**Background**

Immunoassay and enzyme laboratories incubate microplates while they mix them. Many do it with a shaker inside an incubator, which takes space and lets condensate form under the plates' covers. They need a heated microplate shaker incubator for the bench: a lidded instrument that holds four plates, shakes them and keeps them warm.

**Goals**

- Hold four SBS plates or racks, base 127.76 x 85.48 mm (+-0.25), up to 46 mm high and 250 g each, without slipping at any speed.
- A plate goes in or out by hand with 15 N at most.
- Shake in a horizontal circle of 1.5 to 3 mm diameter, the same in every well, from 200 to 1,300 rpm.
- Hold any temperature from 37 to 60 C. The empty plate support warms from 20 to 60 C within 20 minutes.
- No condensate under the plates' covers.
- The lid opens with 15 N at most, doesn't slam when let go, and withstands 50 N pushed backward on its front edge when open.
- Speed, temperature and time are set and read at the front.

**Constraints**

- 2,000 instruments a year.
- With the lid shut: at most 390 mm wide, 350 mm deep and 205 mm high. At most 10.5 kg, as one person carries it.
- It stays where it stands on a smooth bench at full speed.
- 230 V mains through an IEC 60320 C14 inlet, 200 W at most. Safety to IEC 61010-1.
- A 50 ml spill on the plates must not reach live parts. Surfaces are wiped with 70% ethanol.
- The maker is an instrument firm with its own assembly, machining and sheet-metal shops. Its suppliers offer mouldings in plastic and rubber, extrusions, castings in all common metals, forgings, stampings, springs, thermoformed and printed parts, die-cut goods, circuit boards, coatings and catalogue components.

---

**Four plates inside 390 x 350 x 205**

Four plates in a row, long sides together with finger room between, need 3 x 104 + 86 = 398 mm before any wall, which is over the width. Two tiers add at least another 46 mm plate to the height. So the plates lie two by two, at a pitch of 142 x 104 mm, on a platform of 284 x 209 mm. The height is then a stack: feet, chassis, drive, insulation, platform, 46 mm of labware and a lid. Every layer has to be thin.

I choose a 2 mm orbit and design for 1,500 rpm and 70 C, to have some reserve. At 1 mm radius the acceleration is 157² x 0.001 = 24.7 m/s2, so a 250 g plate pulls with 6.2 N. At the same speed a 3 mm orbit raises every force by half, and plate springs and counterweights would have to follow. A 1.5 mm orbit stirs small wells less at the same speed.

**The same circle in every well**

One driven crank with rubber posts is the simplest drive, but the posts let the platform twist, so outer wells would run a different path. Two equal cranks guide it, except where both line up with the line between them: there the second may turn either way. A third crank off that line removes the dead point. I use three eccentric shafts at (0, -48) and (+-71, 24) mm, whose centre is the platform's. Each has a journal 1 mm off its axis. The offsets must be alike or the carrier binds, so the shafts are turned from C45 steel and ground.

Each shaft runs in two 608 bearings in the base and one in the carrier. The base is sand-cast iron, about 1.9 kg, low between the feet. Milled from a 36 mm block, two thirds of the metal would become chips. All its bearing seats are bored in one set-up. The carrier is an open frame of 12 mm aluminium with the same bore pattern.

The motor could sit under the driven shaft, but only 6 mm is free there and it is 32 mm long: the instrument would be 211 mm high. Instead it hangs in a window in the base, beside the shaft, and a 3 mm round belt on 48 and 24 mm pulleys halves its speed. Its 3,200 rpm gives 1,600 at the platform.

About 2 kg moves at 1 mm, which makes 49 N turning 25 times a second. Three steel counterweights of 690 g mm each, 2,070 in all, oppose it. They turn just under the carrier, roughly 40 mm below the load's centre of mass, so a rocking couple of 49 x 0.04 = 2 N m stays. Four 50 mm rubber feet, set wide, take it.

**Holding a plate that may be long, short or hot**

Each nest has two acetal rails that embrace the plate's short sides and leave the long sides free for fingers. Plain pockets with clearance would let the plate rattle; clamps would need a second action. A hairpin of 0.18 mm stainless strip in the outer rail pushes the plate against a pad on the inner one. The pad sits 38 mm off the middle, so the plate turns by 0.4 degrees until two rail legs hold it across as well. The inner rail's wall stands 1 mm behind the pad: with 0.3 mm allowed for errors in the rails' moulding and mounting, the narrowest plate turns 78 x (86.3 - 85.23 + 0.3) / 122 = 0.88 mm toward it. At 0.6 mm such a plate would meet the wall before both legs hold it, and keep about 0.1 mm of play across, or 0.4 mm with those errors. I estimate the preload at 12 N, and 8 N for the shortest plate.

**Heat from both sides, and where it must not go**

With an unheated lid, the plates' covers are the coldest surface and collect condensate. So both the platform and a plate in the lid are aluminium with a bonded heater mat, 70 and 40 W. The 5 mm platform weighs 0.8 kg; by itself it needs 0.8 x 900 x 40 / 70 = 411 s to reach 60 C. Rails, foam and losses come on top.

Mains mats would carry mains onto a moving part, so both mats run on 24 V from a bought 150 W supply. Each has a thermistor and a separate 90 C cut-out. Behind each mat lies 10 mm of foam. Under the platform a tray of glass-filled PBT holds it, and the tray's posts keep the hot plate 18 mm above the carrier.

**Spills above, mains below**

A groove under the platform's edge makes creeping liquid drop into a gutter moulded round the deck's opening. The gutter falls 1 degree to the left, where two downpipes, which narrow from 10 to 7 mm, lead through the chassis to the bench. A collar 1.5 mm above the deck protects the opening. Below, a sloping steel guard covers supply, terminals and inlet, and a hood shields the inlet from what runs down the rear wall. All mains parts stand on the earthed steel chassis, cut by laser and folded.

**A lid that brakes itself**

Housing and lid are injection moulded, in ABS and PC-ABS with 3 mm walls. Folded sheet would need the gutter, hinge seats and bosses as added parts; at 2,000 a year the moulds make sense. Both come from two-part moulds without slides. The leaning panel's holes are therefore milled afterwards, and the lid's pin holes drilled.

The lid turns on two steel pins. Four polyurethane washers, each squeezed from 3 to 2.4 mm, should brake it with about 2.3 N m against 1.4 N m of its weight. They lose about a quarter of their grip once set, and 0.75 x 2.3 = 1.7 N m then remain. Squeezed only to 2.5 mm, they would start at 1.9 N m and later only just balance the lid. Opening takes (2.3 + 1.4) / 0.28 = 13 N at the lip. Open at 96 degrees, two heels on the lid lean on the rear wall some 26 mm below the hinge. A 50 N push pulls each lug with 50 x 280 / 26 / 2 + 25 = about 290 N, so gussets back the wall there.

By itself the instrument tips backward at about 20 N on the open lid. So a hold-down, a 2 mm steel plate screwed under the chassis's front, juts out 24 mm, and a stud on the bench passes through its hole. The other 30 N, 0.4 m up, pull there with 30 x 0.4 / 0.27 = 44 N. The stud isn't in the model yet. It is to come in the box, on a 60 x 30 mm plate that acrylic foam tape holds to the bench: 44 / 1,800 = 0.024 N/mm2, where such tape may take about 0.08 for a short time. A knurled nut, not drawn either, is to stop on the stud's shoulder 1 mm above the hold-down, so that no shaking passes through it. The nut is taken off to carry the instrument.

Five keys under one embossed film and a two-line display lie in the sloping front panel, sealed by the film.

**Order of assembly**

1. Supply, inlet and control board go on the chassis.
2. The drive is built on its base: bearings, shafts, motor, pulleys, belt, counterweights, carrier. It is then bolted in from below.
3. The splash guard follows, then the tray.
4. The housing, complete with panel and lid, is lowered over everything and screwed from below; then the feet and the hold-down.
5. The platform, with rails and heater, is plugged in at the tray and screwed down from above through the open lid.

**Check against the brief**

- Size: met, 350 x 340 x 185 mm shut, with the hold-down's 24 mm in front. Open, the lid stands about 410 mm high and reaches some 68 mm behind the housing.
- Mass: met by calculation, about 9 kg of the 10.5 allowed.
- Labware height: met. The lid plate is 52.5 mm above the platform, and labware takes 46.
- Plates held, 15 N to seat or lift: not yet met at the ends of the tolerances. For a plate of nominal length the estimates are 12 N of preload against 6.2 N, 11 N in and 7 N out, or 9 N out at 250 g. If the rails are 0.3 mm off along the plate, the shortest keeps only 12 x 0.25 / 0.8 = 4 N, and the longest needs about 11 x 1.35 / 0.8 = 19 N to seat. So a softer spring, bent back further, must be worked out before release.
- Orbit: met, 2 mm where 1.5 to 3 is asked, and alike in every well, as three equal cranks keep the platform from turning. Speed: to be tested. The motor and belt allow 1,600 rpm; full speed under load and steady running at 200 rpm are still to be shown.
- 37 to 60 C, warm-up and condensation: to be tested. I estimate 16 minutes even to 70 C.
- Lid force: 13 N by calculation, to be tested. Slamming: to be tested with aged washers, which keep an estimated 1.7 N m against 1.4.
- 50 N on the open lid: to be tested. By calculation the hold-down keeps the instrument standing, with 44 N on its stud; without it, the instrument tips backward at about 20 N. Stud, plate and nut must still be drawn, and the buyer asked whether a stud on the bench will do. The lid's strength is to be tested on moulded parts, with the instrument held down.
- Standing still: to be tested. I expect the first resonance at 31 to 36 Hz, depending on the feet's hardness, against 25 Hz at 1,500 rpm. The balance suits a half-loaded platform; empty or full, about 0.5 kg is unbalanced, or 12 N.
- Power: met. The load is at most 133 W at 24 V, which stays under 200 W if the supply is at least 67% efficient.
- C14 inlet: met. Front controls: keys and display are drawn; the firmware that sets and shows speed, temperature and time is still to be written.
- Wiping with 70% ethanol: to be tested, above all where the ABS and PC-ABS mouldings are under stress.
- Spill and IEC 61010-1: to be tested. Liquid that drops straight off the platform's edge lands on the deck outside the gutter and must be wiped up, and the downpipes empty under the instrument.

design.py (build123d, millimetres) builds the pieces and their assembly, and ends with product, the parts list, where each made piece names the folder of its shop programs. Its other words: bodies: what moves as one, the first standing still; joins: how the copies of a body hold; joints: a tree, each at 0 in the pose drawn; stops: copies that meet at the end of a range; loops: pins that close a linkage; couples: gears, screws, belts and cables; followers: pushed along until they touch; springs: their two ends; order: each copy with the way it comes from, and how far; show: about six seconds of the product at work; bends: pressed aside as the other moves; carries: the load of its use; yearly: how many are made in a year; spec: the ratings, loads, sizes and flows of such a product; harnesses: wires and cables with their ends, holds and runs, cut to length. Part 1 of 2:

FILE: design.py
"""Heated four-plate microplate shaker: 2 mm orbit, 100 to 1500 rpm, platform and lid heated to 70 C."""

from functools import cache
from math import acos, asin, cos, degrees, radians, sin, tan

from build123d import *


# Housing
WALL, DRAFT = 3, 2
RIM, DECK = 10, 105  # heights of the lower edge and of the deck
CORNER_X, CORNER_Y, CORNER_R = 111.5, 91, 60  # centres and radius of the deck's corners
OPENING, OPENING_R, COLLAR_H = (244, 168), 12, 1.5  # in the deck, under the platform
GUTTER_W, GUTTER_DEPTH, GUTTER_FALL = 11, 8, 1  # round the opening's collar; it falls a degree to the left
DRAINS, DRAIN_D = [(-OPENING[0] / 2 - WALL - GUTTER_W / 2, y) for y in (-25, 25)], 10  # downpipes from the gutter through the chassis
PILLARS = [(x, y) for y in (-100, 100) for x in (-152, 152)]  # the front pair stands under the lid's buffers
PILLAR_L = 80
NOTCH_W, NOTCH_TOP = 200, 66  # in the rear wall, for inlet and vents
HOOD, HOOD_TROUGH = 11, 7  # over the notch: its trough leads what runs down the wall to the sides

# Panel; u across, v up the slope from its top edge
LEAN = 15  # of the panel and of the lid's walls
PANEL_W, PANEL_H, PANEL_R, PANEL_Y = 214, 60.5, 6, -135.5
PANEL = Plane((0, PANEL_Y, DECK), x_dir=(1, 0, 0), z_dir=(0, -cos(radians(LEAN)), sin(radians(LEAN))))
KEYS = {"start": (-88, -29), "set": (25, -29), "off": (50, -29), "up": (86, -21), "down": (86, -43)}
KEY_D, KEY_H, FILM = 13, 0.4, 0.254  # 10 mil polyester
BUTTON_H, KEY_TRAVEL = 7.3, 0.25  # a button stands in its key, 0.1 under the film
DISPLAY, VIEW, PANE = (-33.5, -29), (84, 18.5), (87.5, 23.5, 1.5)
OVERLAY, OVERLAY_TOP, OVERLAY_R, VIEW_R, PANE_R = (PANEL_W - 1, PANEL_H - 0.8), -0.3, PANEL_R - 0.5, 1, 2
WINDOW, REBATE, WINDOW_R = (VIEW[0] + 1, VIEW[1] + 1), (PANE[0] + 0.5, PANE[1] + 0.5), 2.25  # the pane lies in the rebate
KEY_HOLE, KEY_WELL, M3_CLEAR, M3_SINK = 4.5, (20, 0.4), 3.4, 6.9  # the film is free to bend over its well
BEZEL, DISPLAY_BOARD = (97, 27, 9), (116, 37)  # 20 x 2 character module
DISPLAY_SCREWS = [(DISPLAY[0] + u, DISPLAY[1] + v) for u in (-54, 54) for v in (-14.5, 14.5)]
KEY_SCREWS = [(70, -14.5), (70, -43.5)]
KEY_BOARD, KEY_BOARD_V, SPACER, PCB = (198, 50), -29, 4, 1.6
LINK = ["+5V", "GND", "RS", "E", "D4", "D5", "D6", "D7", *[key.upper() for key in KEYS], "GND"]  # the pins between the boards
DISPLAY_HEADER = (-54, 0)  # 2 x 8 pins, between the module's left screws

# Hinge and lid, drawn shut
HINGE_Y, HINGE_Z, LEDGE_R, OPEN = 134, 121.5, 17, 96
LUG_X, LUG_T, LUG_R = 90.5, 2.6, 10.5
HEEL = 28  # a fin behind each lug stops the open lid: 50 N at the lip pull a lug with 290 N
FRICTION_BORE, FRICTION_T, SQUEEZE = 8.3, 3, 0.6  # four dry washers of 65 Shore A brake the lid with 2.3 N m, and once they have set still with 1.7 against the 1.4 of its weight
PIN_D, PIN_BORE, PIN_JOURNAL, PIN_THREAD = 8.5, 8.7, LUG_T + 2 * (FRICTION_T - SQUEEZE), 8.5
PIN_BAR, PIN_TAIL, PIN_HOLES, PIN_PILOT = 15, 32, (-9, -27), (3.2, 18)
HINGES = [Location((s * (LUG_X - PIN_JOURNAL / 2), HINGE_Y, HINGE_Z), (0, 0, 90 - 90 * s)) for s in (1, -1)]  # at the pins' shoulders, x outward
SLOT_W, SLOT_Z = 13, 109  # the lugs turn in closed channels
WIRE_SLOT, WIRE_SILL, LEDGE_CLIP = 12, 117, (30, HINGE_Y + 3, 118)
LID_RIM, LID_CREASE, LID_TOP = 106, 163, 185
CROWN = [(138, LEAN, 100), (LID_CREASE, 27, 12), (LID_TOP, 35, 22)]  # height, lean up to it, blend there
RELIEF_Y, RELIEF_H = -133.5, 2  # the rim's step at the front
GRIP_W, LIP_Z, LIP_Y = 218, 127, -151
BOX_Y, BOX_Z = 110, 130  # wall that hides the hinge; the notch in its root is a drilled hole
WIRE_HOLE, WIRE_Z = 12, 168
TIE_POST = (-5, 122)
POSTS, POST_D, POST_BORE, BUFFER_D, BUFFER_H = [(x, -97.5) for x in (-156.5, 156.5)], 9, 5.6, 12, 3
LID_PLATE, LID_PLATE_Z = (275, 216, 2), 165.5
LID_SCREWS = [(x, y) for y in (-95, 95) for x in (-126, 126)]

# Platform
PLATFORM, PLATFORM_Z = (284, 209, 5), 113
NEST_X, NEST_Y = 71, 52
NESTS = [(x, y) for y in (-NEST_Y, NEST_Y) for x in (-NEST_X, NEST_X)]
NEST, SBS = (128.4, 86.3), (127.76, 85.48)  # SBS nest, and the base of an SBS plate
PLATFORM_R, LID_PLATE_R, MAT_R, SBS_R = 4, 14, 8, 3
DRIP_GROOVE, DRIP_W, DRIP_DEPTH = (264.5, 188.5, 22), 2.5, 1  # in the platform's underside, over the gutter
M4_CLEAR, M4_SINK, TAPPING_CLEAR, TAPPING_SINK, PIN_HOLE = 4.5, 9.2, 3.2, 5.6, 4.2  # holes and their countersinks
RAIL_W, RAIL_L, RAIL_H, RAIL_LEG, RAIL_WALL, RAIL_SCREW = 6.5, 103, 11, 4.7, 2, 28
RAIL_BACK = 0.6  # the walls stand back so far, as a plate grows 0.75 at 70 C
PAD_H = 1  # a fixed rail's wall stands further back, behind its pad, as the narrowest plate turns 0.88 toward it
PAD_Y = 38  # pushed against a pad so far off its middle, a plate turns until two legs clamp it across
FIXED_RAILS, SPRING_RAILS = ([Location((x + s * x / NEST_X * NEST[0] / 2, y), 90 - 90 * s * x / NEST_X) for x, y in NESTS] for s in (-1, 1))
RAIL_MIDDLE = (RAIL_BACK + RAIL_W) / 2
RAIL_SCREWS = [(place * Pos(RAIL_MIDDLE, s * RAIL_SCREW)).position for place in FIXED_RAILS + SPRING_RAILS for s in (-1, 1)]
STRIP, SPRING_R, SPRING_W, TONGUE_W, SPRING_X, SPRING_SLOT = 0.18, 0.8, 48, 44, 4.3, 2.3
SPRING_BACK, SPRING_EAR, SPRING_LEG, SPRING_TIP, SPRING_BENDS = 7.8, 0.5, 7.1, 0.5, (145, 60)  # as formed: a plate bends it back 0.8 mm, with 12 N
HEATERS = {"Platform": 70, "Lid": 40}  # watts at 24 V: from 20 to 70 C in 16 and 14 minutes
MAT, FOAM_T, FOAM_SLOT, FOAM_NOTCH, POST_CLEAR = (224, 148, 1.5), 10, 76, -14, 14
MAT_SLOT = (16, 58, 3)  # leaves the sensor and the inner rails' screws free
TRAY, TRAY_WALL, TRAY_POST, TRAY_SCREWS = (236, 160, 14), 2.5, 18, [(-NEST_X, -14), (NEST_X, -14)]
TRAY_EXIT, TRAY_CLIP = (24, 64), Location((48, 74, -22), (0, 0, -45))  # for the heater's lead

# Drive, all of it
THROW = 1  # half the orbit
SHAFTS = [(0, -48), (-NEST_X, 24), (NEST_X, 24)]  # the first is driven; their centre is the platform's
BORE, SEAT, RACE = 8, 22, 7  # bearing 608
TIGHT, SLIDING = BORE + 0.004, BORE - 0.008  # ground: k5 where a bearing locates its shaft; g5 elsewhere, so that the carrier lifts off for a new belt
WAVE, SHIM, SHAFT_CLIP = 0.5, 0.5, 0.8  # bearing, shim and clip come 0.1 under size together: at 0.6 a wave washer presses its bearing home with 25 N
GROOVE_D, GROOVE_W, LAND, LEAD_IN, CLEAR_D = 23, 1.1, 3, 0.5, 18  # DIN 472 groove; bore above the bearing; hole behind it
SHAFT_GROOVE_D, SHAFT_GROOVE_W, SHAFT_END = 7.6, 0.9, 2  # DIN 471
BASE, BASE_Y, BASE_H, BOSS_D, BASE_WINDOW = (192, 117, 12), -12.5, 36, 32, 50
BASE_SCREWS = [(-80, -55), (80, -55), (-48, 36), (48, 36)]
SLEEVE_D, SLEEVE_L = 21.8, 10
SEAT_DEPTH = LAND + 2 * RACE + SLEEVE_L
SHAFT_D, STEP_D, STEP_L, SHAFT_L, NECK_L, FLAT_X, FLAT_W = 14, 11, 5, 36, 4, 6, 4.2
CARRIER_T, CARRIER_BAR, CARRIER_PAD = 12, 18, 32
WEIGHT_R, WEIGHT_T, HUB_R, WEIGHT_Z = 26.5, 8, 13, 67  # 3 x 690 g mm against 2 kg at 1 mm
PULLEYS, MOTOR_HUB_R, HUB_H, SHEAVE_H, CORD, PULLEY_Z = (48, 24), 9, 8, 6, 3, 52  # at the cord's middle: 2 to 1
SHEAVE_LIP, CORD_GROOVE, SLIP_FIT = 0.5, 3.6, 0.03
MOTOR_W, MOTOR_L, MOTOR_SHAFT, MOTOR_SPIGOT = 42, 32, 5, 22  # NEMA 17 face
MOTOR_SCREWS = [(x, y) for y in (-15.5, 15.5) for x in (-15.5, 15.5)]
MOTOR_PLATE, MOTOR_POSTS, POST_THREAD = (88, 44, 3), [(-36, 0), (36, 0)], 10

# Chassis and what stands on it, all of it
SHEET, BEND_R = 2, 2
FLANGE_W, FLANGE_Y, FLANGE_TOP = 210, 149, 70
SHELF_L, FALL = 20, 8  # shelf and guard fall forward, away from the inlet
GUARD_X, GUARD_L, GUARD_T, GUARD_LIP = (-127, 101), 104, 1, 12  # it covers supply, terminals and inlet
GUARD_SCREWS, TIE_SLOT, TIE_AT = [(-85, -11), (85, -11)], (6, 2.5), (-50, 7.5)  # from the shelf's bend
FEET, FOOT_D = [(-112, -84), (112, -84), (-100, 104), (100, 104)], 50  # wide and near the drive: the first resonance is expected at 31 to 36 Hz, over 1.2 x top speed
INLET, INLET_CUT = (70, 48), (47.5, 27.5)  # IEC 60320 C14
ROCKER_AT, ROCKER_TILT, PIVOT_D, PIVOT_L = (0, 14, 2), 9, 1.5, 14.6  # the switch in the inlet
STEM_D, STEM_L, PLUNGER_D, PLUNGER_L, COIL_L, COIL_WIRE = 4, 10.5, 2, 7, 6, 0.3  # under the pivot, a coil spring and a plunger stand in the rocker's stem
BLADE, BLADE_SLOPE, BLADE_R, BLADE_PIT = (4, 0.5), 20, 0.8, 13.5  # the contact blade's strip, flanks and crest, and its seat under the pivot
REAR_VENTS = [(x, 55) for x in range(-90, 31, 8) if abs(x) > WIRE_SLOT / 2]
FLOOR_VENTS = [(x, -112) for x in range(-77, 78, 11)] + [(x, y) for x in (-158, -147) for y in (-50, 0, 50)]
REAR_VENT, FLOOR_VENT = (16, 4), (40, 4)
SUPPLY_AT = (-40, 96)
SUPPLY_HOLES = [(x, y) for y in (-38.5, 38.5) for x in (-58.5, 58.5)]
SUPPLY_SCREWS = [(SUPPLY_AT[0] + x, SUPPLY_AT[1] + y) for x, y in SUPPLY_HOLES]
TERMINALS = [-40.75 + 9.5 * k for k in range(7)]
BOARD, BOARD_AT, STANDOFF = (62, 124), (135, -10), 10
BOARD_HOLES = [(x, y) for y in (-57, 57) for x in (-26, 26)]
STANDOFFS = [(BOARD_AT[0] + x, BOARD_AT[1] + y) for x, y in BOARD_HOLES]
EARTH, LUG, EARTH_TIER = (108, 88), 0.8, 4.5  # the stud, a ring lug's thickness, and the height of lug, washer and nut
FOOT_SEAT = 2.8
HOLD_DOWN, HOLD_DOWN_Y, HOLD_DOWN_SCREWS = (50, 45), -155.5, [(-15, -141), (15, -141)]  # it juts out under the housing's front
BENCH_HOLE, BENCH_HOLE_D = (0, -168), 8  # round a 6 mm stud on the bench: 50 N on the open lid pull there with 44 N

FLOOR = RIM + SHEET
BASE_TOP = FLOOR + BASE_H
SHAFT_Z = BASE_TOP - LAND
FLATS = [PULLEY_Z + HUB_H / 2 - SHAFT_Z, WEIGHT_Z + WEIGHT_T / 2 - SHAFT_Z]  # each takes a set screw's tip, and so sets its hub's height
JOURNALS = [length + WAVE + SHIM + SHAFT_CLIP - SHAFT_GROOVE_W for length in (SEAT_DEPTH - LAND, RACE)]  # from shoulder to groove, whose far flank takes the clip: in the base, and the crank
UNDERSIDE = PLATFORM_Z - PLATFORM[2]
CARRIER_Z = UNDERSIDE - TRAY_POST - CARRIER_T
UP = (Align.CENTER, Align.CENTER, Align.MIN)
DOWN = (Align.CENTER, Align.CENTER, Align.MAX)
FLIP, OUTWARD = Rot(0, 180, 0), Rot(0, 90, 0)


def slope(angle):
    return tan(radians(angle))


def outline(r):
    """The plan of the housing, with corners of radius r."""
    return RectangleRounded(2 * (CORNER_X + r), 2 * (CORNER_Y + r), r)


def block(w, d, r, z0, z1, angle=0.6):
    """A rounded block, w x d at z0, that narrows toward z1 by its draft."""
    with BuildPart() as part:
        with BuildSketch():
            RectangleRounded(w, d, r) if r else Rectangle(w, d)
        extrude(amount=abs(z1 - z0), taper=angle)
    return Location((0, 0, z0), (0, 180 * (z1 < z0), 0)) * part.part


def boss(d, z0, z1, angle=0.6):
    """A round boss, d across at z0, that widens toward z1 by its draft; a negative angle gives a core pin."""
    with BuildPart() as part:
        Cone(d / 2, d / 2 + abs(z1 - z0) * slope(angle), abs(z1 - z0), align=UP)
    return Location((0, 0, z0), (0, 180 * (z1 < z0), 0)) * part.part


# ---------------------------------------------------------------- housing and lid
@cache
def skirt(inset, top):
    """The housing's drafted walls as a solid."""
    with BuildPart() as part:
        with BuildSketch(Plane.XY.offset(RIM)):
            outline(CORNER_R + (DECK - RIM) * slope(DRAFT) - inset)
        extrude(amount=top - RIM, taper=DRAFT)
    return part.part


@cache
def dome(inset):
    """The lid's leaning walls and crown as a solid; the ledge's ends follow it too."""
    leans = [lean for _, lean, _ in CROWN] + [90]
    levels = [DECK - 5] + [z - inset * sin(radians((a + b) / 2)) / cos(radians((a - b) / 2)) for (z, a, _), b in zip(CROWN, leans[1:])]
    with BuildPart() as part:
        with BuildSketch(Plane.XY.offset(levels[0])):
            outline(CORNER_R + (DECK - levels[0]) * slope(LEAN) - inset / cos(radians(LEAN)))
        for k in range(len(CROWN)):
            extrude(part.faces().sort_by(Axis.Z)[-1] if k else None, amount=levels[k + 1] - levels[k], taper=leans[k])
        for z, (_, _, blend) in zip(levels[1:], CROWN):
            fillet(part.edges().filter_by_position(Axis.Z, z - 0.1, z + 0.1), blend - inset)
    return part.part


def ledge(r, foot):
    """A bar along the hinge with a round top of radius r, standing at height foot."""
    flare = (HINGE_Z - foot) * slope(1)
    with BuildPart() as bar:
        with BuildSketch(Plane.YZ):
            with BuildLine():
                ThreePointArc((HINGE_Y + r, HINGE_Z), (HINGE_Y, HINGE_Z + r), (HINGE_Y - r, HINGE_Z))
                Polyline((HINGE_Y - r, HINGE_Z), (HINGE_Y - r - flare, foot), (HINGE_Y + r + 5, foot), (HINGE_Y + r, HINGE_Z))
            make_face()
        extrude(amount=200, both=True)
    return bar.part


def recess(grow):
    """The hollow in which the panel lies; its sides flare by 8 degrees."""
    flare = 25 * slope(8) + grow
    return PANEL * block(PANEL_W + 2 * flare, 2 * (PANEL_H + flare), PANEL_R + flare, 25 - grow, -grow, 8)


def round_opening(grow, z0, z1):
    """A block so much wider a side than the deck's opening."""
    return block(OPENING[0] + 2 * grow, OPENING[1] + 2 * grow, OPENING_R + grow, z0, z1)


def gutter(grow):
    """The tub that is sunk round the deck's opening, with its downpipes."""
    with BuildPart() as tub:
        add(round_opening(WALL + GUTTER_W + grow, DECK, DECK - 3 * GUTTER_DEPTH))
        split(bisect_by=Plane(Location((0, 0, DECK - GUTTER_DEPTH - grow), (0, -GUTTER_FALL, 0))))
        with Locations(*DRAINS):
            add(boss(DRAIN_D + 2 * grow, DECK, RIM, -1))
    return tub.part


def saddle(grow):
    """The dip in the ledge for a hinge pin: its seat with two blind holes, and the lug's channel."""
    with BuildPart() as dip:
        for start, end, floor in ((-PIN_TAIL - 1, 0, -PIN_BAR / 2), (-0.6, SLOT_W, SLOT_Z - HINGE_Z)):
            with Locations(((start + end) / 2, 0)):
                add(block(end - start + 2 * grow, 50, 0, LEDGE_R + 1, floor - grow))
        with Locations(*[(x, 0) for x in PIN_HOLES]):
            add(boss(PIN_PILOT[0] + 2 * grow, -PIN_BAR / 2, -PIN_BAR / 2 - PIN_PILOT[1] - grow, -0.6))
    return dip.part


@cache
def housing_room():
    with BuildPart() as room:
        add(ledge(LEDGE_R - WALL, DECK - WALL))
        add(dome(WALL), mode=Mode.INTERSECT)
        add(skirt(WALL, LID_CREASE), mode=Mode.INTERSECT)
        add(skirt(WALL, DECK - WALL))
        add([recess(WALL), gutter(WALL), *[hinge * saddle(WALL) for hinge in HINGES]], mode=Mode.SUBTRACT)
        add(round_opening(0, DECK - 3 * GUTTER_DEPTH, DECK + COLLAR_H))
    return room.part


def rear_notch(grow=0, rise=0):
    return Pos(0, CORNER_Y + CORNER_R) * block(NOTCH_W + 2 * grow, 2 * HOOD, 0, RIM, NOTCH_TOP + rise, DRAFT)


def panel_holes():
    """Display opening, key holes and countersunk screw holes; the overlay covers them."""
    with BuildPart() as holes:
        for size, depth in ((WINDOW, WALL), (REBATE, PANE[2])):
            with BuildSketch(), Locations(DISPLAY):
                RectangleRounded(*size, WINDOW_R)
            extrude(amount=-depth)
        with Locations(*KEYS.values()):
            Cylinder(KEY_HOLE / 2, WALL, align=DOWN)
            Cylinder(KEY_WELL[0] / 2, KEY_WELL[1], align=DOWN)
        with Locations(*DISPLAY_SCREWS, *KEY_SCREWS):
            Cylinder(M3_CLEAR / 2, WALL, align=DOWN)
            Cone(M3_CLEAR / 2, M3_SINK / 2, (M3_SINK - M3_CLEAR) / 2, align=DOWN)
    return PANEL * holes.part


def gusset():
    """Backs the rear wall where a heel of the lid leans on it."""
    with BuildPart() as rib:
        add(block(2.2, 2 * LEDGE_R - WALL, 0, SLOT_Z - 1, HINGE_Z - HEEL - 6))
        split(bisect_by=Plane((0, -LEDGE_R, DECK - 1), z_dir=(0, 1, 2)))
    return rib.part


@cache
def housing_as_moulded():
    with BuildPart() as housing:
        add(rear_notch(WALL, 2 * WALL))
        with Locations((0, CORNER_Y + CORNER_R)):
            add(block(2 * NOTCH_W, 2 * HOOD_TROUGH, 0, NOTCH_TOP + 2 * WALL, NOTCH_TOP + WALL, DRAFT), mode=Mode.SUBTRACT)
        add([ledge(LEDGE_R, DECK) & dome(0), skirt(0, DECK)])
        add([recess(0), gutter(0), *[hinge * saddle(0) for hinge in HINGES]], mode=Mode.SUBTRACT)
        add(round_opening(WALL, DECK - 3 * GUTTER_DEPTH, DECK + COLLAR_H))
        add([housing_room(), rear_notch()], mode=Mode.SUBTRACT)
        with Locations(*PILLARS):  # bosses for the inserts
            add(boss(10, FLOOR + PILLAR_L, DECK - WALL))
            with Locations((0, 0, FLOOR + PILLAR_L)):
                Cylinder(2.5, 10, align=UP, mode=Mode.SUBTRACT)
        with Locations(*HINGES), Locations((-PIN_TAIL / 2 - 1, 0, -PIN_BAR / 2)), GridLocations(0, PIN_BAR + 2.2, 1, 2):  # a pin lies between two ribs
            add(block(PIN_TAIL, 2, 0, 0, 2.5))
        with Locations((-LUG_X, HINGE_Y), (LUG_X, HINGE_Y)):
            add(gusset())
        clip = Pos(LEDGE_CLIP[0], LEDGE_CLIP[1] - 10)
        add(clip * boss(8, LEDGE_CLIP[2], HINGE_Z + LEDGE_R) & ledge(LEDGE_R - 1, DECK))
        add(clip * boss(3.2, LEDGE_CLIP[2], HINGE_Z + 12, -0.6), mode=Mode.SUBTRACT)
        with Locations((0, HINGE_Y + 8)):  # slot for the lid's wires
            add(block(WIRE_SLOT, 40, 3, HINGE_Z + 20, WIRE_SILL), mode=Mode.SUBTRACT)
    return housing.part


def make_housing():
    with BuildPart() as housing:
        add(housing_as_moulded())
        add(panel_holes(), mode=Mode.SUBTRACT)
    return housing.part


def grip(grow, z0, z1):
    """The recess in the lid's front, widest at z0."""
    back = PANEL_Y + grow + (z1 > z0) * (z1 - z0) * slope(0.6)
    return Pos(0, back - 20) * block(GRIP_W + 2 * grow, 40, 0, z0, z1)


def lid_cutaway():
    """What the lid leaves free: the ledge, the rim's relief, and the flat with which its heels lie on the housing's back."""
    r, front = LEDGE_R + 0.4, DRAFT + OPEN
    reach = (CORNER_Y + CORNER_R - HINGE_Y) * cos(radians(DRAFT)) + (DECK - HINGE_Z) * sin(radians(DRAFT))
    hinge = Vector(HINGE_Y, HINGE_Z)
    heel = hinge + Vector(r, 0).rotate(Axis.Z, front - degrees(acos(reach / r)))
    toe = heel + Vector(HEEL + 5, 0).rotate(Axis.Z, front - 90)
    with BuildPart() as cut:
        with BuildSketch(Plane.YZ):
            with BuildLine():
                ThreePointArc(heel, hinge + (0, r), hinge - (r, 0))
                Polyline(hinge - (r, 0), (HINGE_Y - r - 0.5, LID_RIM), (RELIEF_Y, LID_RIM), (RELIEF_Y - RELIEF_H, LID_RIM + RELIEF_H),
                         (-200, LID_RIM + RELIEF_H), (-200, DECK - 30), (200, DECK - 30), (200, toe.Y), toe, heel)
            make_face()
        extrude(amount=200, both=True)
    return cut.part


@cache
def lid_room():
    with BuildPart() as room:
        add(dome(WALL))
        add(grip(WALL + 0.6, LID_TOP, DECK - 10), mode=Mode.SUBTRACT)
    return room.part


def hinge_box():
    """The wall behind the lid plate and the two lugs that carry the lid."""
    with BuildPart() as lug:
        with BuildSketch(Plane.YZ):
            with BuildLine():
                rear, front = (Vector(HINGE_Y, HINGE_Z) + Vector(LUG_R, 0).rotate(Axis.Z, a) for a in (-2, -140))
                ThreePointArc(rear, (HINGE_Y, HINGE_Z - LUG_R), front)
                Polyline(front, (BOX_Y + 1, BOX_Z), (BOX_Y + 1, LID_TOP), (rear.X + 1, LID_TOP), rear)
            make_face()
        extrude(amount=LUG_T, both=True)
        add(Pos(0, HINGE_Y) * block(LUG_T + 2 * (LID_TOP - HINGE_Z) * slope(0.55), 80, 0, LID_TOP, SLOT_Z, 0.55), mode=Mode.INTERSECT)
    with BuildPart() as box:
        with Locations((-LUG_X, 0), (LUG_X, 0)):
            add(lug.part)
        with Locations((0, BOX_Y + 1)):
            add(block(2 * LUG_X + LUG_T + 2 * (LID_TOP - HINGE_Z) * slope(0.55), 2.4, 0, LID_TOP, BOX_Z, 0.55))
    return box.part


def heel():
    """Stands on the lid's back, in line with a lug."""
    with BuildPart() as fin:
        add(block(WALL + 0.4, 2 * HEEL, 0, HINGE_Z + LEDGE_R, LID_CREASE))
        split(bisect_by=Plane((0, HEEL, HINGE_Z + LEDGE_R + 8), z_dir=(0, -1, -2)))
    return fin.part


def wire_way():
    """Where the hole for the heater's wires is drilled, from inside the lid."""
    return Plane((0, BOX_Y + 1, WIRE_Z), z_dir=(0, cos(radians(LEAN)), sin(radians(LEAN))))


@cache
def lid_as_moulded():
    post_z, plate_top = DECK + BUFFER_H, LID_PLATE_Z + LID_PLATE[2]
    with BuildPart() as inside:
        add(hinge_box())
        with Locations(*LID_SCREWS):
            add(boss(6.5, plate_top, LID_TOP))
        with Locations(TIE_POST):
            add(block(3, 5, 1, LID_TOP, BOX_Z + 14))
        for x, y in POSTS:
            with Locations((x, y)):
                add(boss(POST_D, post_z, LID_TOP))
            with Locations((x * 1.05, y)):  # rib to the wall
                add(block(16, 2.8, 0, LID_CREASE, post_z + 1))
        add(dome(WALL / 2), mode=Mode.INTERSECT)
        with Locations(*POSTS):
            add(boss(POST_BORE, post_z, LID_TOP, -0.6), mode=Mode.SUBTRACT)
        with Locations(*LID_SCREWS):
            add(boss(2.4, plate_top, plate_top + 12, -0.6), mode=Mode.SUBTRACT)
    with BuildPart() as lid:
        add(dome(0))
        add(grip(0, LID_TOP, LIP_Z + WALL), mode=Mode.SUBTRACT)
        with Locations((0, LIP_Y + 15)):  # the hood that the fingers lift
            add(block(GRIP_W + 2 * WALL + 7, 30, 0, DECK, LIP_Z + WALL, 8))
        with Locations((-LUG_X, HINGE_Y), (LUG_X, HINGE_Y)):
            add(heel())
        add(grip(0, DECK - 10, LIP_Z), mode=Mode.SUBTRACT)
        add(lid_room(), mode=Mode.SUBTRACT)
        add(lid_cutaway(), mode=Mode.SUBTRACT)
        add(inside.part)
    return lid.part


def make_lid():
    with BuildPart() as lid:
        add(lid_as_moulded())
        with Locations(wire_way()):
            Cylinder(WIRE_HOLE / 2, 6, mode=Mode.SUBTRACT)
        with Locations(*[hinge * OUTWARD for hinge in HINGES]):
            Cylinder(PIN_BORE / 2, PIN_JOURNAL, align=UP, mode=Mode.SUBTRACT)
    return lid.part


def make_buffer():
    with BuildPart() as buffer:
        Cylinder(BUFFER_D / 2, BUFFER_H, align=UP)
        fillet(buffer.edges().group_by(Axis.Z)[0], 1)
        Cylinder(POST_BORE / 2 + 0.1, BUFFER_H + 6, align=UP)
        with Locations((0, 0, BUFFER_H + 3), (0, 0, BUFFER_H + 6)):  # barbs on the stem
            Cone(POST_BORE / 2 + 0.45, POST_BORE / 2 - 0.2, 2.5, align=UP)
        Cone(2.75, 1.5, 2, align=UP, mode=Mode.SUBTRACT)
    return buffer.part


def make_hinge_pin():
    """Square bar along x with a turned journal, whose length sets the washers' squeeze; its shoulder is at x = 0."""
    with BuildPart() as pin:
        with BuildSketch(Plane.YZ):
            Circle(PIN_D / 2)
        extrude(amount=PIN_JOURNAL)
        chamfer(pin.edges().group_by(Axis.X)[-1], 0.3)
        Box(PIN_TAIL, PIN_BAR, PIN_BAR, align=(Align.MAX, Align.CENTER, Align.CENTER))
        with Locations(*[(x, 0) for x in PIN_HOLES]):
            Hole(PIN_HOLE / 2)
        with Locations(Pos(PIN_JOURNAL, 0) * OUTWARD):
            Hole(2.5, PIN_THREAD)  # M5
            Hole(2.1, PIN_THREAD + 1.5)
    return pin.part


def make_friction_washer():
    return ring(PIN_BAR, FRICTION_BORE, FRICTION_T)


def make_lid_plate():
    with BuildPart() as plate:
        with BuildSketch():
            RectangleRounded(*LID_PLATE[:2], LID_PLATE_R)
        extrude(amount=-LID_PLATE[2])
        Hole(M4_CLEAR / 2)
        with Locations(*LID_SCREWS):
            CounterSinkHole(TAPPING_CLEAR / 2, TAPPING_SINK / 2, counter_sink_angle=90)
    return plate.part


# ---------------------------------------------------------------- panel
def key_domes():
    with BuildPart() as domes:
        with Locations(*KEYS.values()):
            Cone(KEY_D / 2, KEY_D / 2 - KEY_H, KEY_H, align=UP)
    return domes.part


def make_overlay():
    """Self-adhesive film with five embossed keys."""
    with BuildPart() as overlay:
        with BuildSketch() as flat:
            with Locations((0, OVERLAY_TOP)):
                Rectangle(*OVERLAY, align=(Align.CENTER, Align.MAX))
            fillet(flat.vertices().group_by(Axis.Y)[0], OVERLAY_R)
            with Locations(DISPLAY):
                RectangleRounded(*VIEW, VIEW_R, mode=Mode.SUBTRACT)
        extrude(amount=FILM)
        add(Pos(0, 0, FILM) * key_domes())
        add(key_domes(), mode=Mode.SUBTRACT)
    return overlay.part


def make_pane():
    with BuildPart() as pane:
        with BuildSketch():
            RectangleRounded(*PANE[:2], PANE_R)
        extrude(amount=PANE[2])
    return pane.part


def make_key_board():
    """The switches stand on its upper side, the display behind it looks through its window."""
    with BuildPart() as board:
        with BuildSketch():
            with Locations((0, KEY_BOARD_V)):
                RectangleRounded(*KEY_BOARD, 3)
            with Locations(DISPLAY):
                RectangleRounded(BEZEL[0] + 1, BEZEL[1] + 1, 1, mode=Mode.SUBTRACT)
            with Locations(*DISPLAY_SCREWS, *KEY_SCREWS):
                Circle(1.6, mode=Mode.SUBTRACT)
        extrude(amount=PCB)
    return board.part


# ---------------------------------------------------------------- platform
def make_platform():
    with BuildPart() as platform:
        with BuildSketch():
            RectangleRounded(*PLATFORM[:2], PLATFORM_R)
        extrude(amount=PLATFORM[2])
        with BuildSketch():
            RectangleRounded(*DRIP_GROOVE)
            offset(amount=-DRIP_W, mode=Mode.SUBTRACT)
        extrude(amount=DRIP_DEPTH, mode=Mode.SUBTRACT)
        Hole(2)  # M4 for the sensor
        with Locations(*[(*nest, PLATFORM[2]) for nest in NESTS]):  # under the plates
            CounterSinkHole(M4_CLEAR / 2, M4_SINK / 2, counter_sink_angle=90)
        with Locations(*[Pos(p) * FLIP for p in RAIL_SCREWS]):
            CounterSinkHole(TAPPING_CLEAR / 2, TAPPING_SINK / 2, counter_sink_angle=90)
    return platform.part


def rail_hollows(sprung):
    """Cored from below; a spring rail has a window for its spring's tongue."""
    top, slot = RAIL_H - RAIL_WALL, RAIL_W - RAIL_BACK - 2 * RAIL_WALL + 0.2
    leg = (RAIL_L - NEST[1]) / 2 - 2 * RAIL_WALL
    with BuildPart() as hollows:
        if sprung:
            with Locations((SPRING_X - SPRING_SLOT / 2, 0)):
                add(block(SPRING_SLOT + 0.2, SPRING_W + 1, 0, 0, top))
            add(block(SPRING_X + SPRING_SLOT / 2, TONGUE_W + 1, 0, 0, top))
        else:
            with Locations((RAIL_MIDDLE, 0)):
                add(block(slot, SPRING_W + 1, 0, 0, top))
        for s in (-1, 1):
            with Locations((RAIL_MIDDLE, s * (RAIL_SCREW + 9.5))):
                add(block(slot, 12.5, 0, 0, top))
            with Locations(((RAIL_W - RAIL_LEG) / 2, s * (RAIL_L + NEST[1]) / 4)):
                add(block(RAIL_W + RAIL_LEG - 2 * RAIL_WALL, leg, 1.5, 0, top))
            with Locations((RAIL_MIDDLE, s * RAIL_SCREW)):
                add(boss(2.4, 0, top, -0.6))
    return hollows.part


@cache
def rail(sprung):
    """Embraces a plate's short side: x = 0 is the nest's end, where a fixed rail has its pad."""
    back = RAIL_BACK if sprung else PAD_H
    with BuildPart() as part:
        with BuildSketch() as plan:
            with Locations((-RAIL_LEG, 0)):
                Rectangle(RAIL_LEG + RAIL_W, RAIL_L, align=(Align.MIN, Align.CENTER))
            fillet(plan.vertices().group_by(Axis.X)[-1], 3.5)
            with Locations((back, 0)):
                Rectangle(2 * RAIL_LEG, NEST[1], align=(Align.MAX, Align.CENTER), mode=Mode.SUBTRACT)
            if not sprung:
                Polygon((back, PAD_Y - 4), (back, NEST[1] / 2), (0, NEST[1] / 2), (0, PAD_Y), align=None)
        extrude(amount=RAIL_H, taper=0.6)
        chamfer(part.edges().group_by(Axis.Z)[-1], 0.7)  # lead-in
        add(rail_hollows(sprung), mode=Mode.SUBTRACT)
    return part.part


def make_fixed_rail():
    return rail(sprung=False)


def make_spring_rail():
    return rail(sprung=True)


def make_spring():
    """A hairpin of strip: its back stands on x = 0, its tongue slopes down toward -x as a lead-in."""
    r, (top, toe) = SPRING_R + STRIP / 2, SPRING_BENDS
    with BuildPart() as spring:
        for width, leg in ((SPRING_W, SPRING_EAR), (TONGUE_W, SPRING_LEG)):
            with BuildLine() as path:
                Line((-STRIP / 2, 0), (-STRIP / 2, SPRING_BACK))
                bend = CenterArc((-STRIP / 2 - r, SPRING_BACK), r, 0, top)
                way = Vector(0, 1).rotate(Axis.Z, top)
                front = Line(bend @ 1, bend @ 1 + way * leg)
                if width == TONGUE_W:
                    nose = CenterArc(front @ 1 + way.rotate(Axis.Z, 90) * r, r, top, toe)
                    Line(nose @ 1, nose @ 1 + way.rotate(Axis.Z, toe) * SPRING_TIP)
            with BuildSketch():
                Rectangle(STRIP, width, align=(Align.MAX, Align.CENTER))
            sweep(path=Plane.XZ * path.wire())
    return spring.part


def make_foam():
    with BuildPart() as foam:
        with BuildSketch():
            RectangleRounded(*MAT[:2], MAT_R)
            with Locations((0, FOAM_NOTCH)):  # room for sensor, cut-out and wires
                RectangleRounded(FOAM_SLOT, MAT[1], MAT_R, align=(Align.CENTER, Align.MIN), mode=Mode.SUBTRACT)
            with Locations((0, FOAM_NOTCH)):  # and for the rails' screws
                RectangleRounded(MAT_SLOT[0], MAT_SLOT[1] + 2 * FOAM_NOTCH, MAT_SLOT[2], mode=Mode.SUBTRACT)
            with Locations(*NESTS):
                Circle(POST_CLEAR / 2, mode=Mode.SUBTRACT)
        extrude(amount=FOAM_T)
    return foam.part


def tray_room():
    with BuildPart() as room:
        add(block(TRAY[0] - 2 * TRAY_WALL, TRAY[1] - 2 * TRAY_WALL, 9 - TRAY_WALL, 0, TRAY_WALL - TRAY[2], 1))
        with Locations(*TRAY_SCREWS):  # cups for the screws' heads
            add(boss(9.5, TRAY_WALL - TRAY_POST, 0))
    return room.part


@cache
def make_tray():
    """Lies under the platform, whose underside is z = 0; it is screwed to the carrier, on which its posts stand."""
    floor, clip = -TRAY[2], (TRAY_CLIP * Pos(10, 0)).position
    with BuildPart() as tray:
        add(block(*TRAY[:2], 9, 0, floor, 1))
        fillet(tray.edges().group_by(Axis.Z)[0], 3)
        with Locations(*TRAY_SCREWS):
            add(boss(9.5 + 2 * TRAY_WALL, -TRAY_POST, floor))
        add(tray_room(), mode=Mode.SUBTRACT)
        with Locations(*NESTS):
            add(boss(10, 0, floor))
            add(boss(10, -TRAY_POST, floor))
        with Locations(*NESTS, *TRAY_SCREWS):
            add(boss(M4_CLEAR, 0, -TRAY_POST), mode=Mode.SUBTRACT)
        with Locations((clip.X, clip.Y)):
            add(boss(8, clip.Z, floor))
            add(boss(3.3, clip.Z, floor + TRAY_WALL, -0.6), mode=Mode.SUBTRACT)
        with Locations(TRAY_EXIT):
            add(block(24, 14, 4, floor + TRAY_WALL, floor, 2), mode=Mode.SUBTRACT)
    return tray.part


# ---------------------------------------------------------------- drive
def bearing_seat(depth):
    """A bore down from z = 0, with its lead-in, its circlip groove and the hole behind the shoulder."""
    with BuildPart() as seat:
        Cylinder(SEAT / 2, depth, align=DOWN)
        Cone(SEAT / 2, SEAT / 2 + LEAD_IN, LEAD_IN, align=DOWN)
        Cylinder(CLEAR_D / 2, BASE_H, align=DOWN)
        with Locations((0, 0, -LAND)):
            Cylinder(GROOVE_D / 2, GROOVE_W, align=UP)
    return seat.part


@cache
def base_casting(below=0, above=0):
    """The drive base with so much stock under its foot and on its bosses."""
    with BuildPart() as base:
        with Locations((0, BASE_Y)):
            add(block(BASE[0] + 2 * below * slope(DRAFT), BASE[1] + 2 * below * slope(DRAFT), 16 + below * slope(DRAFT), -below, BASE[2], DRAFT))
        for d, places in ((BOSS_D, SHAFTS), (14, MOTOR_POSTS)):
            with Locations(*places):
                add(boss(d - 2 * above * slope(DRAFT), BASE_H + above, BASE[2], DRAFT))
        deck = base.faces().filter_by(Plane.XY).sort_by_distance((0, 0, BASE[2]))[0]
        fillet([e for wire in deck.inner_wires() for e in wire.edges()], 3)
        with Locations((0, 1)):
            add(block(BASE_WINDOW, BASE_WINDOW, 5, BASE[2], -below, DRAFT), mode=Mode.SUBTRACT)
    return base.part


def make_base():
    with BuildPart() as base:
        add(base_casting())
        with Locations(*[(*p, BASE_H) for p in SHAFTS]):
            add(bearing_seat(SEAT_DEPTH), mode=Mode.SUBTRACT)
        with Locations(*[(*p, BASE_H) for p in MOTOR_POSTS]):
            Hole(2, POST_THREAD)  # M4
            Hole(1.65, POST_THREAD + 3)
        with Locations(*BASE_SCREWS):
            Hole(2.5)  # M5
    return base.part


def carrier_plan():
    rear = SHAFTS[1][1]
    with BuildSketch() as plan:
        with Locations((0, (rear - NEST_Y) / 2)):
            RectangleRounded(2 * NEST_X + CARRIER_BAR, NEST_Y + rear + CARRIER_BAR, CARRIER_BAR / 2)
            Rectangle(2 * NEST_X - CARRIER_BAR, NEST_Y + rear - CARRIER_BAR, mode=Mode.SUBTRACT)
        with Locations(*[(x, (rear + NEST_Y) / 2) for x in (-NEST_X, NEST_X)]):
            SlotCenterToCenter(NEST_Y - rear, CARRIER_BAR, rotation=90)
        with Locations(*SHAFTS):
            Circle(CARRIER_PAD / 2)
        fillet([v for v in plan.vertices() if any(abs((Vector(v) - p).length - CARRIER_PAD / 2) < 0.01 for p in SHAFTS) or abs(v.X) == NEST_X - CARRIER_BAR / 2 and v.Y < 0], 4)
    return plan.sketch


def make_carrier():
    with BuildPart() as carrier:
        extrude(carrier_plan(), amount=CARRIER_T)
        with Locations(*[Pos(p) * FLIP for p in SHAFTS]):
            add(bearing_seat(LAND + RACE), mode=Mode.SUBTRACT)
        with Locations(*NESTS, *TRAY_SCREWS):
            Hole(2)  # M4
    return carrier.part


def journal(length):
    """A bearing journal up from z = 0, with the wheel's relief and a DIN 471 groove."""
    with BuildPart() as part:
        Cylinder(SLIDING / 2, length + SHAFT_END, align=UP)
        chamfer(part.edges().group_by(Axis.Z)[-1], 0.3)
        with Locations((0, 0, 0), (0, 0, length)):
            add(ring(STEP_D, SHAFT_GROOVE_D, SHAFT_GROOVE_W), mode=Mode.SUBTRACT)
    return part.part


def make_shaft():
    """z = 0 is the shoulder on the base's upper bearing; the crank journal lies toward +x."""
    with BuildPart() as shaft:
        add(FLIP * journal(JOURNALS[0]))
        with Locations((0, 0, -RACE)):
            Cylinder(TIGHT / 2, RACE - SHAFT_GROOVE_W, align=UP)
        Cylinder(STEP_D / 2, STEP_L, align=UP)
        with Locations((0, 0, STEP_L)):
            Cylinder(SHAFT_D / 2, SHAFT_L - NECK_L - STEP_L, align=UP)
        with Locations((THROW, 0, SHAFT_L)):
            Cylinder(STEP_D / 2, NECK_L, align=DOWN)
            add(journal(JOURNALS[1]))
        with Locations(*[(FLAT_X, 0, z) for z in FLATS]):
            Box(2, SHAFT_D, FLAT_W, align=(Align.MIN, Align.CENTER, Align.CENTER), mode=Mode.SUBTRACT)
    return shaft.part


def make_sleeve():
    return ring(SLEEVE_D, CLEAR_D, SLEEVE_L)


def set_screw_hole(z):
    with BuildPart() as hole:
        with BuildSketch(Plane.YZ.shift_origin((0, 0, z))):
            Circle(2)  # M4
        extrude(amount=HUB_R + 1)
    return hole.part


def weight_plan():
    with BuildSketch() as plan:
        Circle(WEIGHT_R)
        split(bisect_by=Plane.YZ, keep=Keep.BOTTOM)
        Circle(HUB_R)
        fillet([v for v in plan.vertices() if abs(v.Y) > 1], 2)
    return plan.sketch


def make_weight():
    with BuildPart() as weight:
        extrude(weight_plan(), amount=WEIGHT_T)
        Hole((SHAFT_D + SLIP_FIT) / 2)
        add(set_screw_hole(WEIGHT_T / 2), mode=Mode.SUBTRACT)
    return weight.part


def pulley(pitch, hub_r, bore):
    with BuildPart() as part:
        with BuildSketch(Plane.XZ):
            Polygon((bore / 2, 0), (hub_r, 0), (hub_r, HUB_H), (pitch / 2 + SHEAVE_LIP, HUB_H), (pitch / 2 + SHEAVE_LIP, HUB_H + SHEAVE_H), (bore / 2, HUB_H + SHEAVE_H), align=None)
            with Locations(((pitch - CORD) / 2 + 4, HUB_H + SHEAVE_H / 2)):
                SlotOverall(8, CORD_GROOVE, mode=Mode.SUBTRACT)
        revolve(axis=Axis.Z)
        add(set_screw_hole(HUB_H / 2), mode=Mode.SUBTRACT)
    return part.part


def make_shaft_pulley():
    return pulley(PULLEYS[0], HUB_R, SHAFT_D + SLIP_FIT)


def make_motor_pulley():
    return pulley(PULLEYS[1], MOTOR_HUB_R, MOTOR_SHAFT + SLIP_FIT)


def make_motor_plate():
    with BuildPart() as plate:
        with BuildSketch():
            RectangleRounded(*MOTOR_PLATE[:2], 4)
            Circle(MOTOR_SPIGOT / 2 + 0.25, mode=Mode.SUBTRACT)
            with Locations(*MOTOR_SCREWS):
                Circle(1.7, mode=Mode.SUBTRACT)
            with Locations(*MOTOR_POSTS):  # slots set the belt's stretch
                SlotCenterToCenter(3, 4.5, rotation=90, mode=Mode.SUBTRACT)
        extrude(amount=MOTOR_PLATE[2])
    return plate.part


# ---------------------------------------------------------------- chassis
BEND_Y = FLANGE_Y - SHEET - BEND_R
CHASSIS_HOLES = [(4.5, PILLARS), (5.5, BASE_SCREWS), (3.4, SUPPLY_SCREWS), (4.2, STANDOFFS), (4, [EARTH, *FEET]), (15, DRAINS), (5.4, HOLD_DOWN_SCREWS)]


def chassis_floor():
    with BuildSketch() as floor:
        outline(CORNER_R - 0.2)
        with Locations((0, BEND_Y)):
            Rectangle(FLANGE_W, 20, align=(Align.CENTER, Align.MIN), mode=Mode.SUBTRACT)
        with Locations(*[(s * (FLANGE_W + 3) / 2, BEND_Y + 6) for s in (-1, 1)]):  # bend reliefs
            SlotOverall(18, 3, rotation=90, mode=Mode.SUBTRACT)
        with Locations(*FLOOR_VENTS):
            SlotOverall(*FLOOR_VENT, rotation=90, mode=Mode.SUBTRACT)
        for d, places in CHASSIS_HOLES:
            with Locations(*places):
                Circle(d / 2, mode=Mode.SUBTRACT)
    return floor.sketch


def chassis_flange():
    """Seen from the front; y is the height above the bench."""
    with BuildSketch() as flange:
        Polygon(*[(s * FLANGE_W / 2, z) for s, z in ((-1, FLOOR + BEND_R), (1, FLOOR + BEND_R), (1, FLANGE_TOP), (-1, FLANGE_TOP))], align=None)
        with Locations(INLET):
            RectangleRounded(*INLET_CUT, 1, mode=Mode.SUBTRACT)
        with Locations(*REAR_VENTS):
            SlotOverall(*REAR_VENT, rotation=90, mode=Mode.SUBTRACT)
    return flange.sketch


def chassis_shelf():
    """From the end of its bend, along y."""
    with BuildSketch() as shelf:
        Rectangle(FLANGE_W, SHELF_L, align=(Align.CENTER, Align.MIN))
        fillet(shelf.vertices().group_by(Axis.Y)[-1], 4)
        with Locations(*[(x, -y) for x, y in GUARD_SCREWS]):
            Circle(2.7, mode=Mode.SUBTRACT)  # M4 clinch nuts
    return shelf.sketch


def make_chassis():
    top = Plane((0, FLANGE_Y, FLANGE_TOP - RIM), x_dir=(1, 0, 0), z_dir=(0, -1, 0))
    fold = Axis((0, BEND_Y, FLANGE_TOP - RIM), (1, 0, 0))
    with BuildPart() as chassis:
        extrude(chassis_floor(), amount=SHEET)
        with BuildSketch(Plane.XZ.offset(-BEND_Y)):
            Rectangle(FLANGE_W, SHEET, align=(Align.CENTER, Align.MIN))
        revolve(axis=Axis((0, BEND_Y, SHEET + BEND_R), (1, 0, 0)), revolution_arc=90)
        extrude(Plane((0, FLANGE_Y, -RIM), x_dir=(1, 0, 0), z_dir=(0, -1, 0)) * chassis_flange(), amount=SHEET)
        revolve(chassis.faces().sort_by(Axis.Z)[-1], fold, 90 + FALL)
        extrude((top * chassis_shelf()).rotate(fold, 90 + FALL), amount=SHEET)
    return chassis.part


def make_guard():
    """A channel that reaches forward from the shelf's bend; a cable tie passes the slot in its right lip."""
    with BuildPart() as guard:
        with BuildSketch(Plane.XZ), Locations((sum(GUARD_X) / 2, GUARD_LIP)):
            for inset, mode in ((0, Mode.ADD), (GUARD_T, Mode.SUBTRACT)):
                RectangleRounded(GUARD_X[1] - GUARD_X[0] - 2 * inset, 2 * (GUARD_LIP - inset), 2 * GUARD_T - inset, mode=mode)
        extrude(amount=GUARD_L)
        split(bisect_by=Plane.XY.offset(GUARD_LIP), keep=Keep.BOTTOM)
        with Locations(*GUARD_SCREWS):
            Hole(M4_CLEAR / 2)
        with BuildSketch(Plane.YZ.offset(GUARD_X[1])), Locations(TIE_AT):
            SlotOverall(*TIE_SLOT)
        extrude(amount=-GUARD_T, mode=Mode.SUBTRACT)
    return guard.part


def make_hold_down():
    """Lies under the chassis, whose underside is z = 0."""
    with BuildPart() as plate:
        with BuildSketch():
            with Locations((0, HOLD_DOWN_Y)):
                RectangleRounded(*HOLD_DOWN, 6)
            with Locations(*HOLD_DOWN_SCREWS):
                Circle(M4_CLEAR / 2, mode=Mode.SUBTRACT)
            with Locations(BENCH_HOLE):
                Circle(BENCH_HOLE_D / 2, mode=Mode.SUBTRACT)
        extrude(amount=-SHEET)
    return plate.part


def make_control_board():
    with BuildPart() as board:
        with BuildSketch():
            RectangleRounded(*BOARD, 3)
            with Locations(*BOARD_HOLES):
                Circle(1.6, mode=Mode.SUBTRACT)
        extrude(amount=PCB)
    return board.part


# ---------------------------------------------------------------- bought parts
def ring(outside, bore, height, z=0):
    with BuildPart() as part:
        with BuildSketch(Plane.XY.offset(z)):
            Circle(outside / 2)
            Circle(bore / 2, mode=Mode.SUBTRACT)
        extrude(amount=height)
    return part.part


def screw(d, length, head_d, head_h, form):
    """Shank toward -z; form: a "pan" head with a cross, a "button" or "sunk" head with a socket, or a "set" screw."""
    top = head_h if form in ("pan", "button") else 0
    with BuildPart() as part:
        Cylinder(d / 2, length, align=DOWN)
        chamfer(part.edges().group_by(Axis.Z)[0], 0.12 * d)
        if form == "sunk":
            Cone(d / 2, head_d / 2, (head_d - d) / 2, align=DOWN)
        elif top:
            Cylinder(head_d / 2, head_h, align=UP)
            fillet(part.edges().group_by(Axis.Z)[-1], head_h * (0.5 if form == "pan" else 0.85))
        with BuildSketch(Plane.XY.offset(top)):
            if form == "pan" or d < 3:
                Rectangle(d, d / 5)
                Rectangle(d / 5, d)
            else:
                RegularPolygon(1 if form == "set" else 0.32 * d, 6, major_radius=False)
        extrude(amount=-0.35 * d, mode=Mode.SUBTRACT)
    return part.part


def hexagon(flats, height, d):
    with BuildPart() as part:
        with BuildSketch():
            RegularPolygon(flats / 2, 6, major_radius=False)
            Circle(d / 2, mode=Mode.SUBTRACT)
        extrude(amount=height)
    return part.part


def lock_nut(flats, height, d, overall):
    return hexagon(flats, height, d) + ring(flats - 0.4, d, overall - height, height)

def make_pillar():
    with BuildPart() as pillar:
        add(hexagon(7, PILLAR_L, 4))
        with Locations((0, 0, 10)):
            Cylinder(2, PILLAR_L - 2, align=UP)
    return pillar.part


def stud(length):
    with BuildPart() as part:
        Cylinder(2, length, align=UP)
    return part.part


def make_outer_ring():
    """With the shields, which lie back from the faces."""
    with BuildPart() as part:
        add(ring(SEAT, 19, RACE))
        add(ring(19, 13.1, RACE - 0.6, 0.3))
    return part.part


def make_hinge_washer():
    with BuildPart() as washer:
        Cylinder(7.5, 1, align=UP)
        fillet(washer.edges().group_by(Axis.Z)[-1], 0.2)
        Hole(2.65)
    return washer.part


def make_wave_washer():
    """Three waves of 0.15 strip, 1.08 high when free, as it is fitted."""
    rise = (WAVE - 0.15) / 2
    rims = [Edge.make_spline([(r * cos(radians(a)), r * sin(radians(a)), rise + rise * cos(radians(3 * a))) for a in range(0, 360, 10)], periodic=True) for r in (4.1, 7)]
    with BuildPart() as washer:
        extrude(Face.make_surface_from_curves(*rims), amount=0.15, dir=(0, 0, 1))
    return washer.part


def circlip(groove, other, thickness, gap):
    """Drawn sprung into its groove."""
    with BuildPart() as clip:
        add(ring(max(groove, other), min(groove, other), thickness))
        Box(gap, groove, 3 * thickness, align=(Align.CENTER, Align.MAX, Align.CENTER), mode=Mode.SUBTRACT)
    return clip.part


def make_foot():
    with BuildPart() as foot:
        Cone(FOOT_D / 2 - 2, FOOT_D / 2, RIM, align=DOWN)
        fillet(foot.edges().group_by(Axis.Z)[0], 1.1)
        Hole(2.15)
        with Locations((0, 0, -FOOT_SEAT)):
            Cylinder(7, RIM, align=DOWN, mode=Mode.SUBTRACT)
            Cylinder(9, 1, align=UP, mode=Mode.SUBTRACT)
    return foot.part


def make_cable_clip():
    """P-clip: the cable runs along y, 3.2 above its seat; the screw is at x = 10."""
    with BuildPart() as clip:
        with BuildSketch(Plane.XZ):
            Rectangle(15, 2.4, align=Align.MIN)
            with Locations((0, 3.2)):
                Circle(3.2)
                Circle(2, mode=Mode.SUBTRACT)
        extrude(amount=5, both=True)
        with Locations((10, 0)):
            Hole(2.2)
    return clip.part


def make_belt():
    big, small, apart = PULLEYS[0] / 2, PULLEYS[1] / 2, SHAFTS[0][1]
    turn = degrees(acos((big - small) / -apart))
    with BuildPart() as belt:
        with BuildLine() as path:
            front = CenterArc((0, apart), big, 90 + turn, 360 - 2 * turn)
            rear = CenterArc((0, 0), small, 90 - turn, 2 * turn)
            Line(front @ 1, rear @ 0)
            Line(rear @ 1, front @ 0)
        with BuildSketch(Plane(front @ 0, z_dir=front % 0)):
            Circle(CORD / 2)
        sweep(path=path.wire())
    return belt.part


def make_motor():
    with BuildPart() as motor:
        Box(MOTOR_W, MOTOR_W, MOTOR_L, align=DOWN)
        chamfer(motor.edges().filter_by(Axis.Z), 3.5)
        Cylinder(MOTOR_SPIGOT / 2, 2, align=UP)
        with Locations(*MOTOR_SCREWS):
            Hole(1.5, 6)
        with Locations((0, 0, 2)):
            Hole(MOTOR_SHAFT / 2 + 0.03, MOTOR_L - 2)
    return motor.part


def make_motor_shaft():
    with BuildPart() as shaft:
        with Locations((0, 0, 20)):
            Cylinder(MOTOR_SHAFT / 2, MOTOR_L + 16, align=DOWN)
        with Locations((MOTOR_SHAFT / 2 - 0.5, 0, 4)):
            Box(1, MOTOR_SHAFT, 16, align=(Align.MIN, Align.CENTER, Align.MIN), mode=Mode.SUBTRACT)
    return shaft.part


def make_supply():
    with BuildPart() as supply:
        Box(159, 97, 1.5, align=UP)
        with Locations((-8.5, 0)):
            Box(142, 97, 30, align=UP)
        with Locations((70, TERMINALS[3])):
            Box(15, 68, 17, align=UP)
            with GridLocations(0, 9.5, 1, 8):
                Box(15, 1.5, 25, align=UP)
        with Locations(*[(71, y, 17) for y in TERMINALS]):
            Cylinder(3.3, 2.5, align=UP)
        with Locations((-8.5, 0, 30)), GridLocations(8, 8, 16, 10):
            Hole(2.5, 1)
        with Locations(*SUPPLY_HOLES):
            Cylinder(1.5, 3, align=UP, mode=Mode.SUBTRACT)
    return supply.part


def make_terminal_cover():
    with BuildPart() as cover, Locations((79.5, TERMINALS[3], 29.5)):
        for length, height in ((16.7, 1.2), (1.2, 7)):
            Box(length, 68, height, align=(Align.MAX, Align.CENTER, Align.MAX))
    return cover.part


INLET_TABS = {"L": (-7, -15.5), "N": (7, -15.5), "E": (0, -11.5), "L in": (-4, 10.5), "N in": (4, 10.5), "L out": (-4, 17.5), "N out": (4, 17.5)}


def make_inlet():
    """C14 inlet with fuse drawer and switch; the cord comes from +z."""
    with BuildPart() as inlet:
        with BuildSketch():
            RectangleRounded(31, 51.5, 2)
        extrude(amount=3)
        with BuildSketch():
            RectangleRounded(INLET_CUT[1] - 0.4, INLET_CUT[0] - 0.4, 2.3)
        extrude(amount=-24)
        with BuildSketch(Plane.XY.offset(3)):
            Polygon((-12.3, -21.8), (12.3, -21.8), (12.3, -10.2), (7.3, -5.2), (-7.3, -5.2), (-12.3, -10.2), align=None)
        extrude(amount=-16.5, mode=Mode.SUBTRACT)
        for pin, length in (("L", 12), ("N", 12), ("E", 15)):  # earth makes first
            with Locations((*INLET_TABS[pin], -13.5)):
                Box(2, 4, length, align=UP)
        with Locations(*[(*tab, -24) for tab in INLET_TABS.values()]):
            Box(0.8, 4.8, 8, align=DOWN)
        with Locations(ROCKER_AT):
            Box(19.2, 13, 16, mode=Mode.SUBTRACT)
            Cylinder(PIVOT_D / 2 + 0.05, PIVOT_L + 0.2, rotation=(90, 0, 0), mode=Mode.SUBTRACT)
            swing = 2 * STEM_L * sin(radians(ROCKER_TILT)) + STEM_D * cos(radians(ROCKER_TILT))
            Box(swing, STEM_D + 0.4, BLADE_PIT, align=DOWN, mode=Mode.SUBTRACT)  # the pit's ends stop the stem
        with BuildSketch(Plane.XY.offset(3)):  # fuse drawer
            Rectangle(24, 8)
            Rectangle(23, 7, mode=Mode.SUBTRACT)
        extrude(amount=-1.5, mode=Mode.SUBTRACT)
        with BuildSketch(Plane.XZ):  # snaps
            Polygon((13.25, -SHEET - 0.1), (13.25, -SHEET - 7), (14.5, -SHEET - 0.1), align=None)
            mirror(about=Plane.YZ)
        extrude(amount=4, both=True)
    return inlet.part
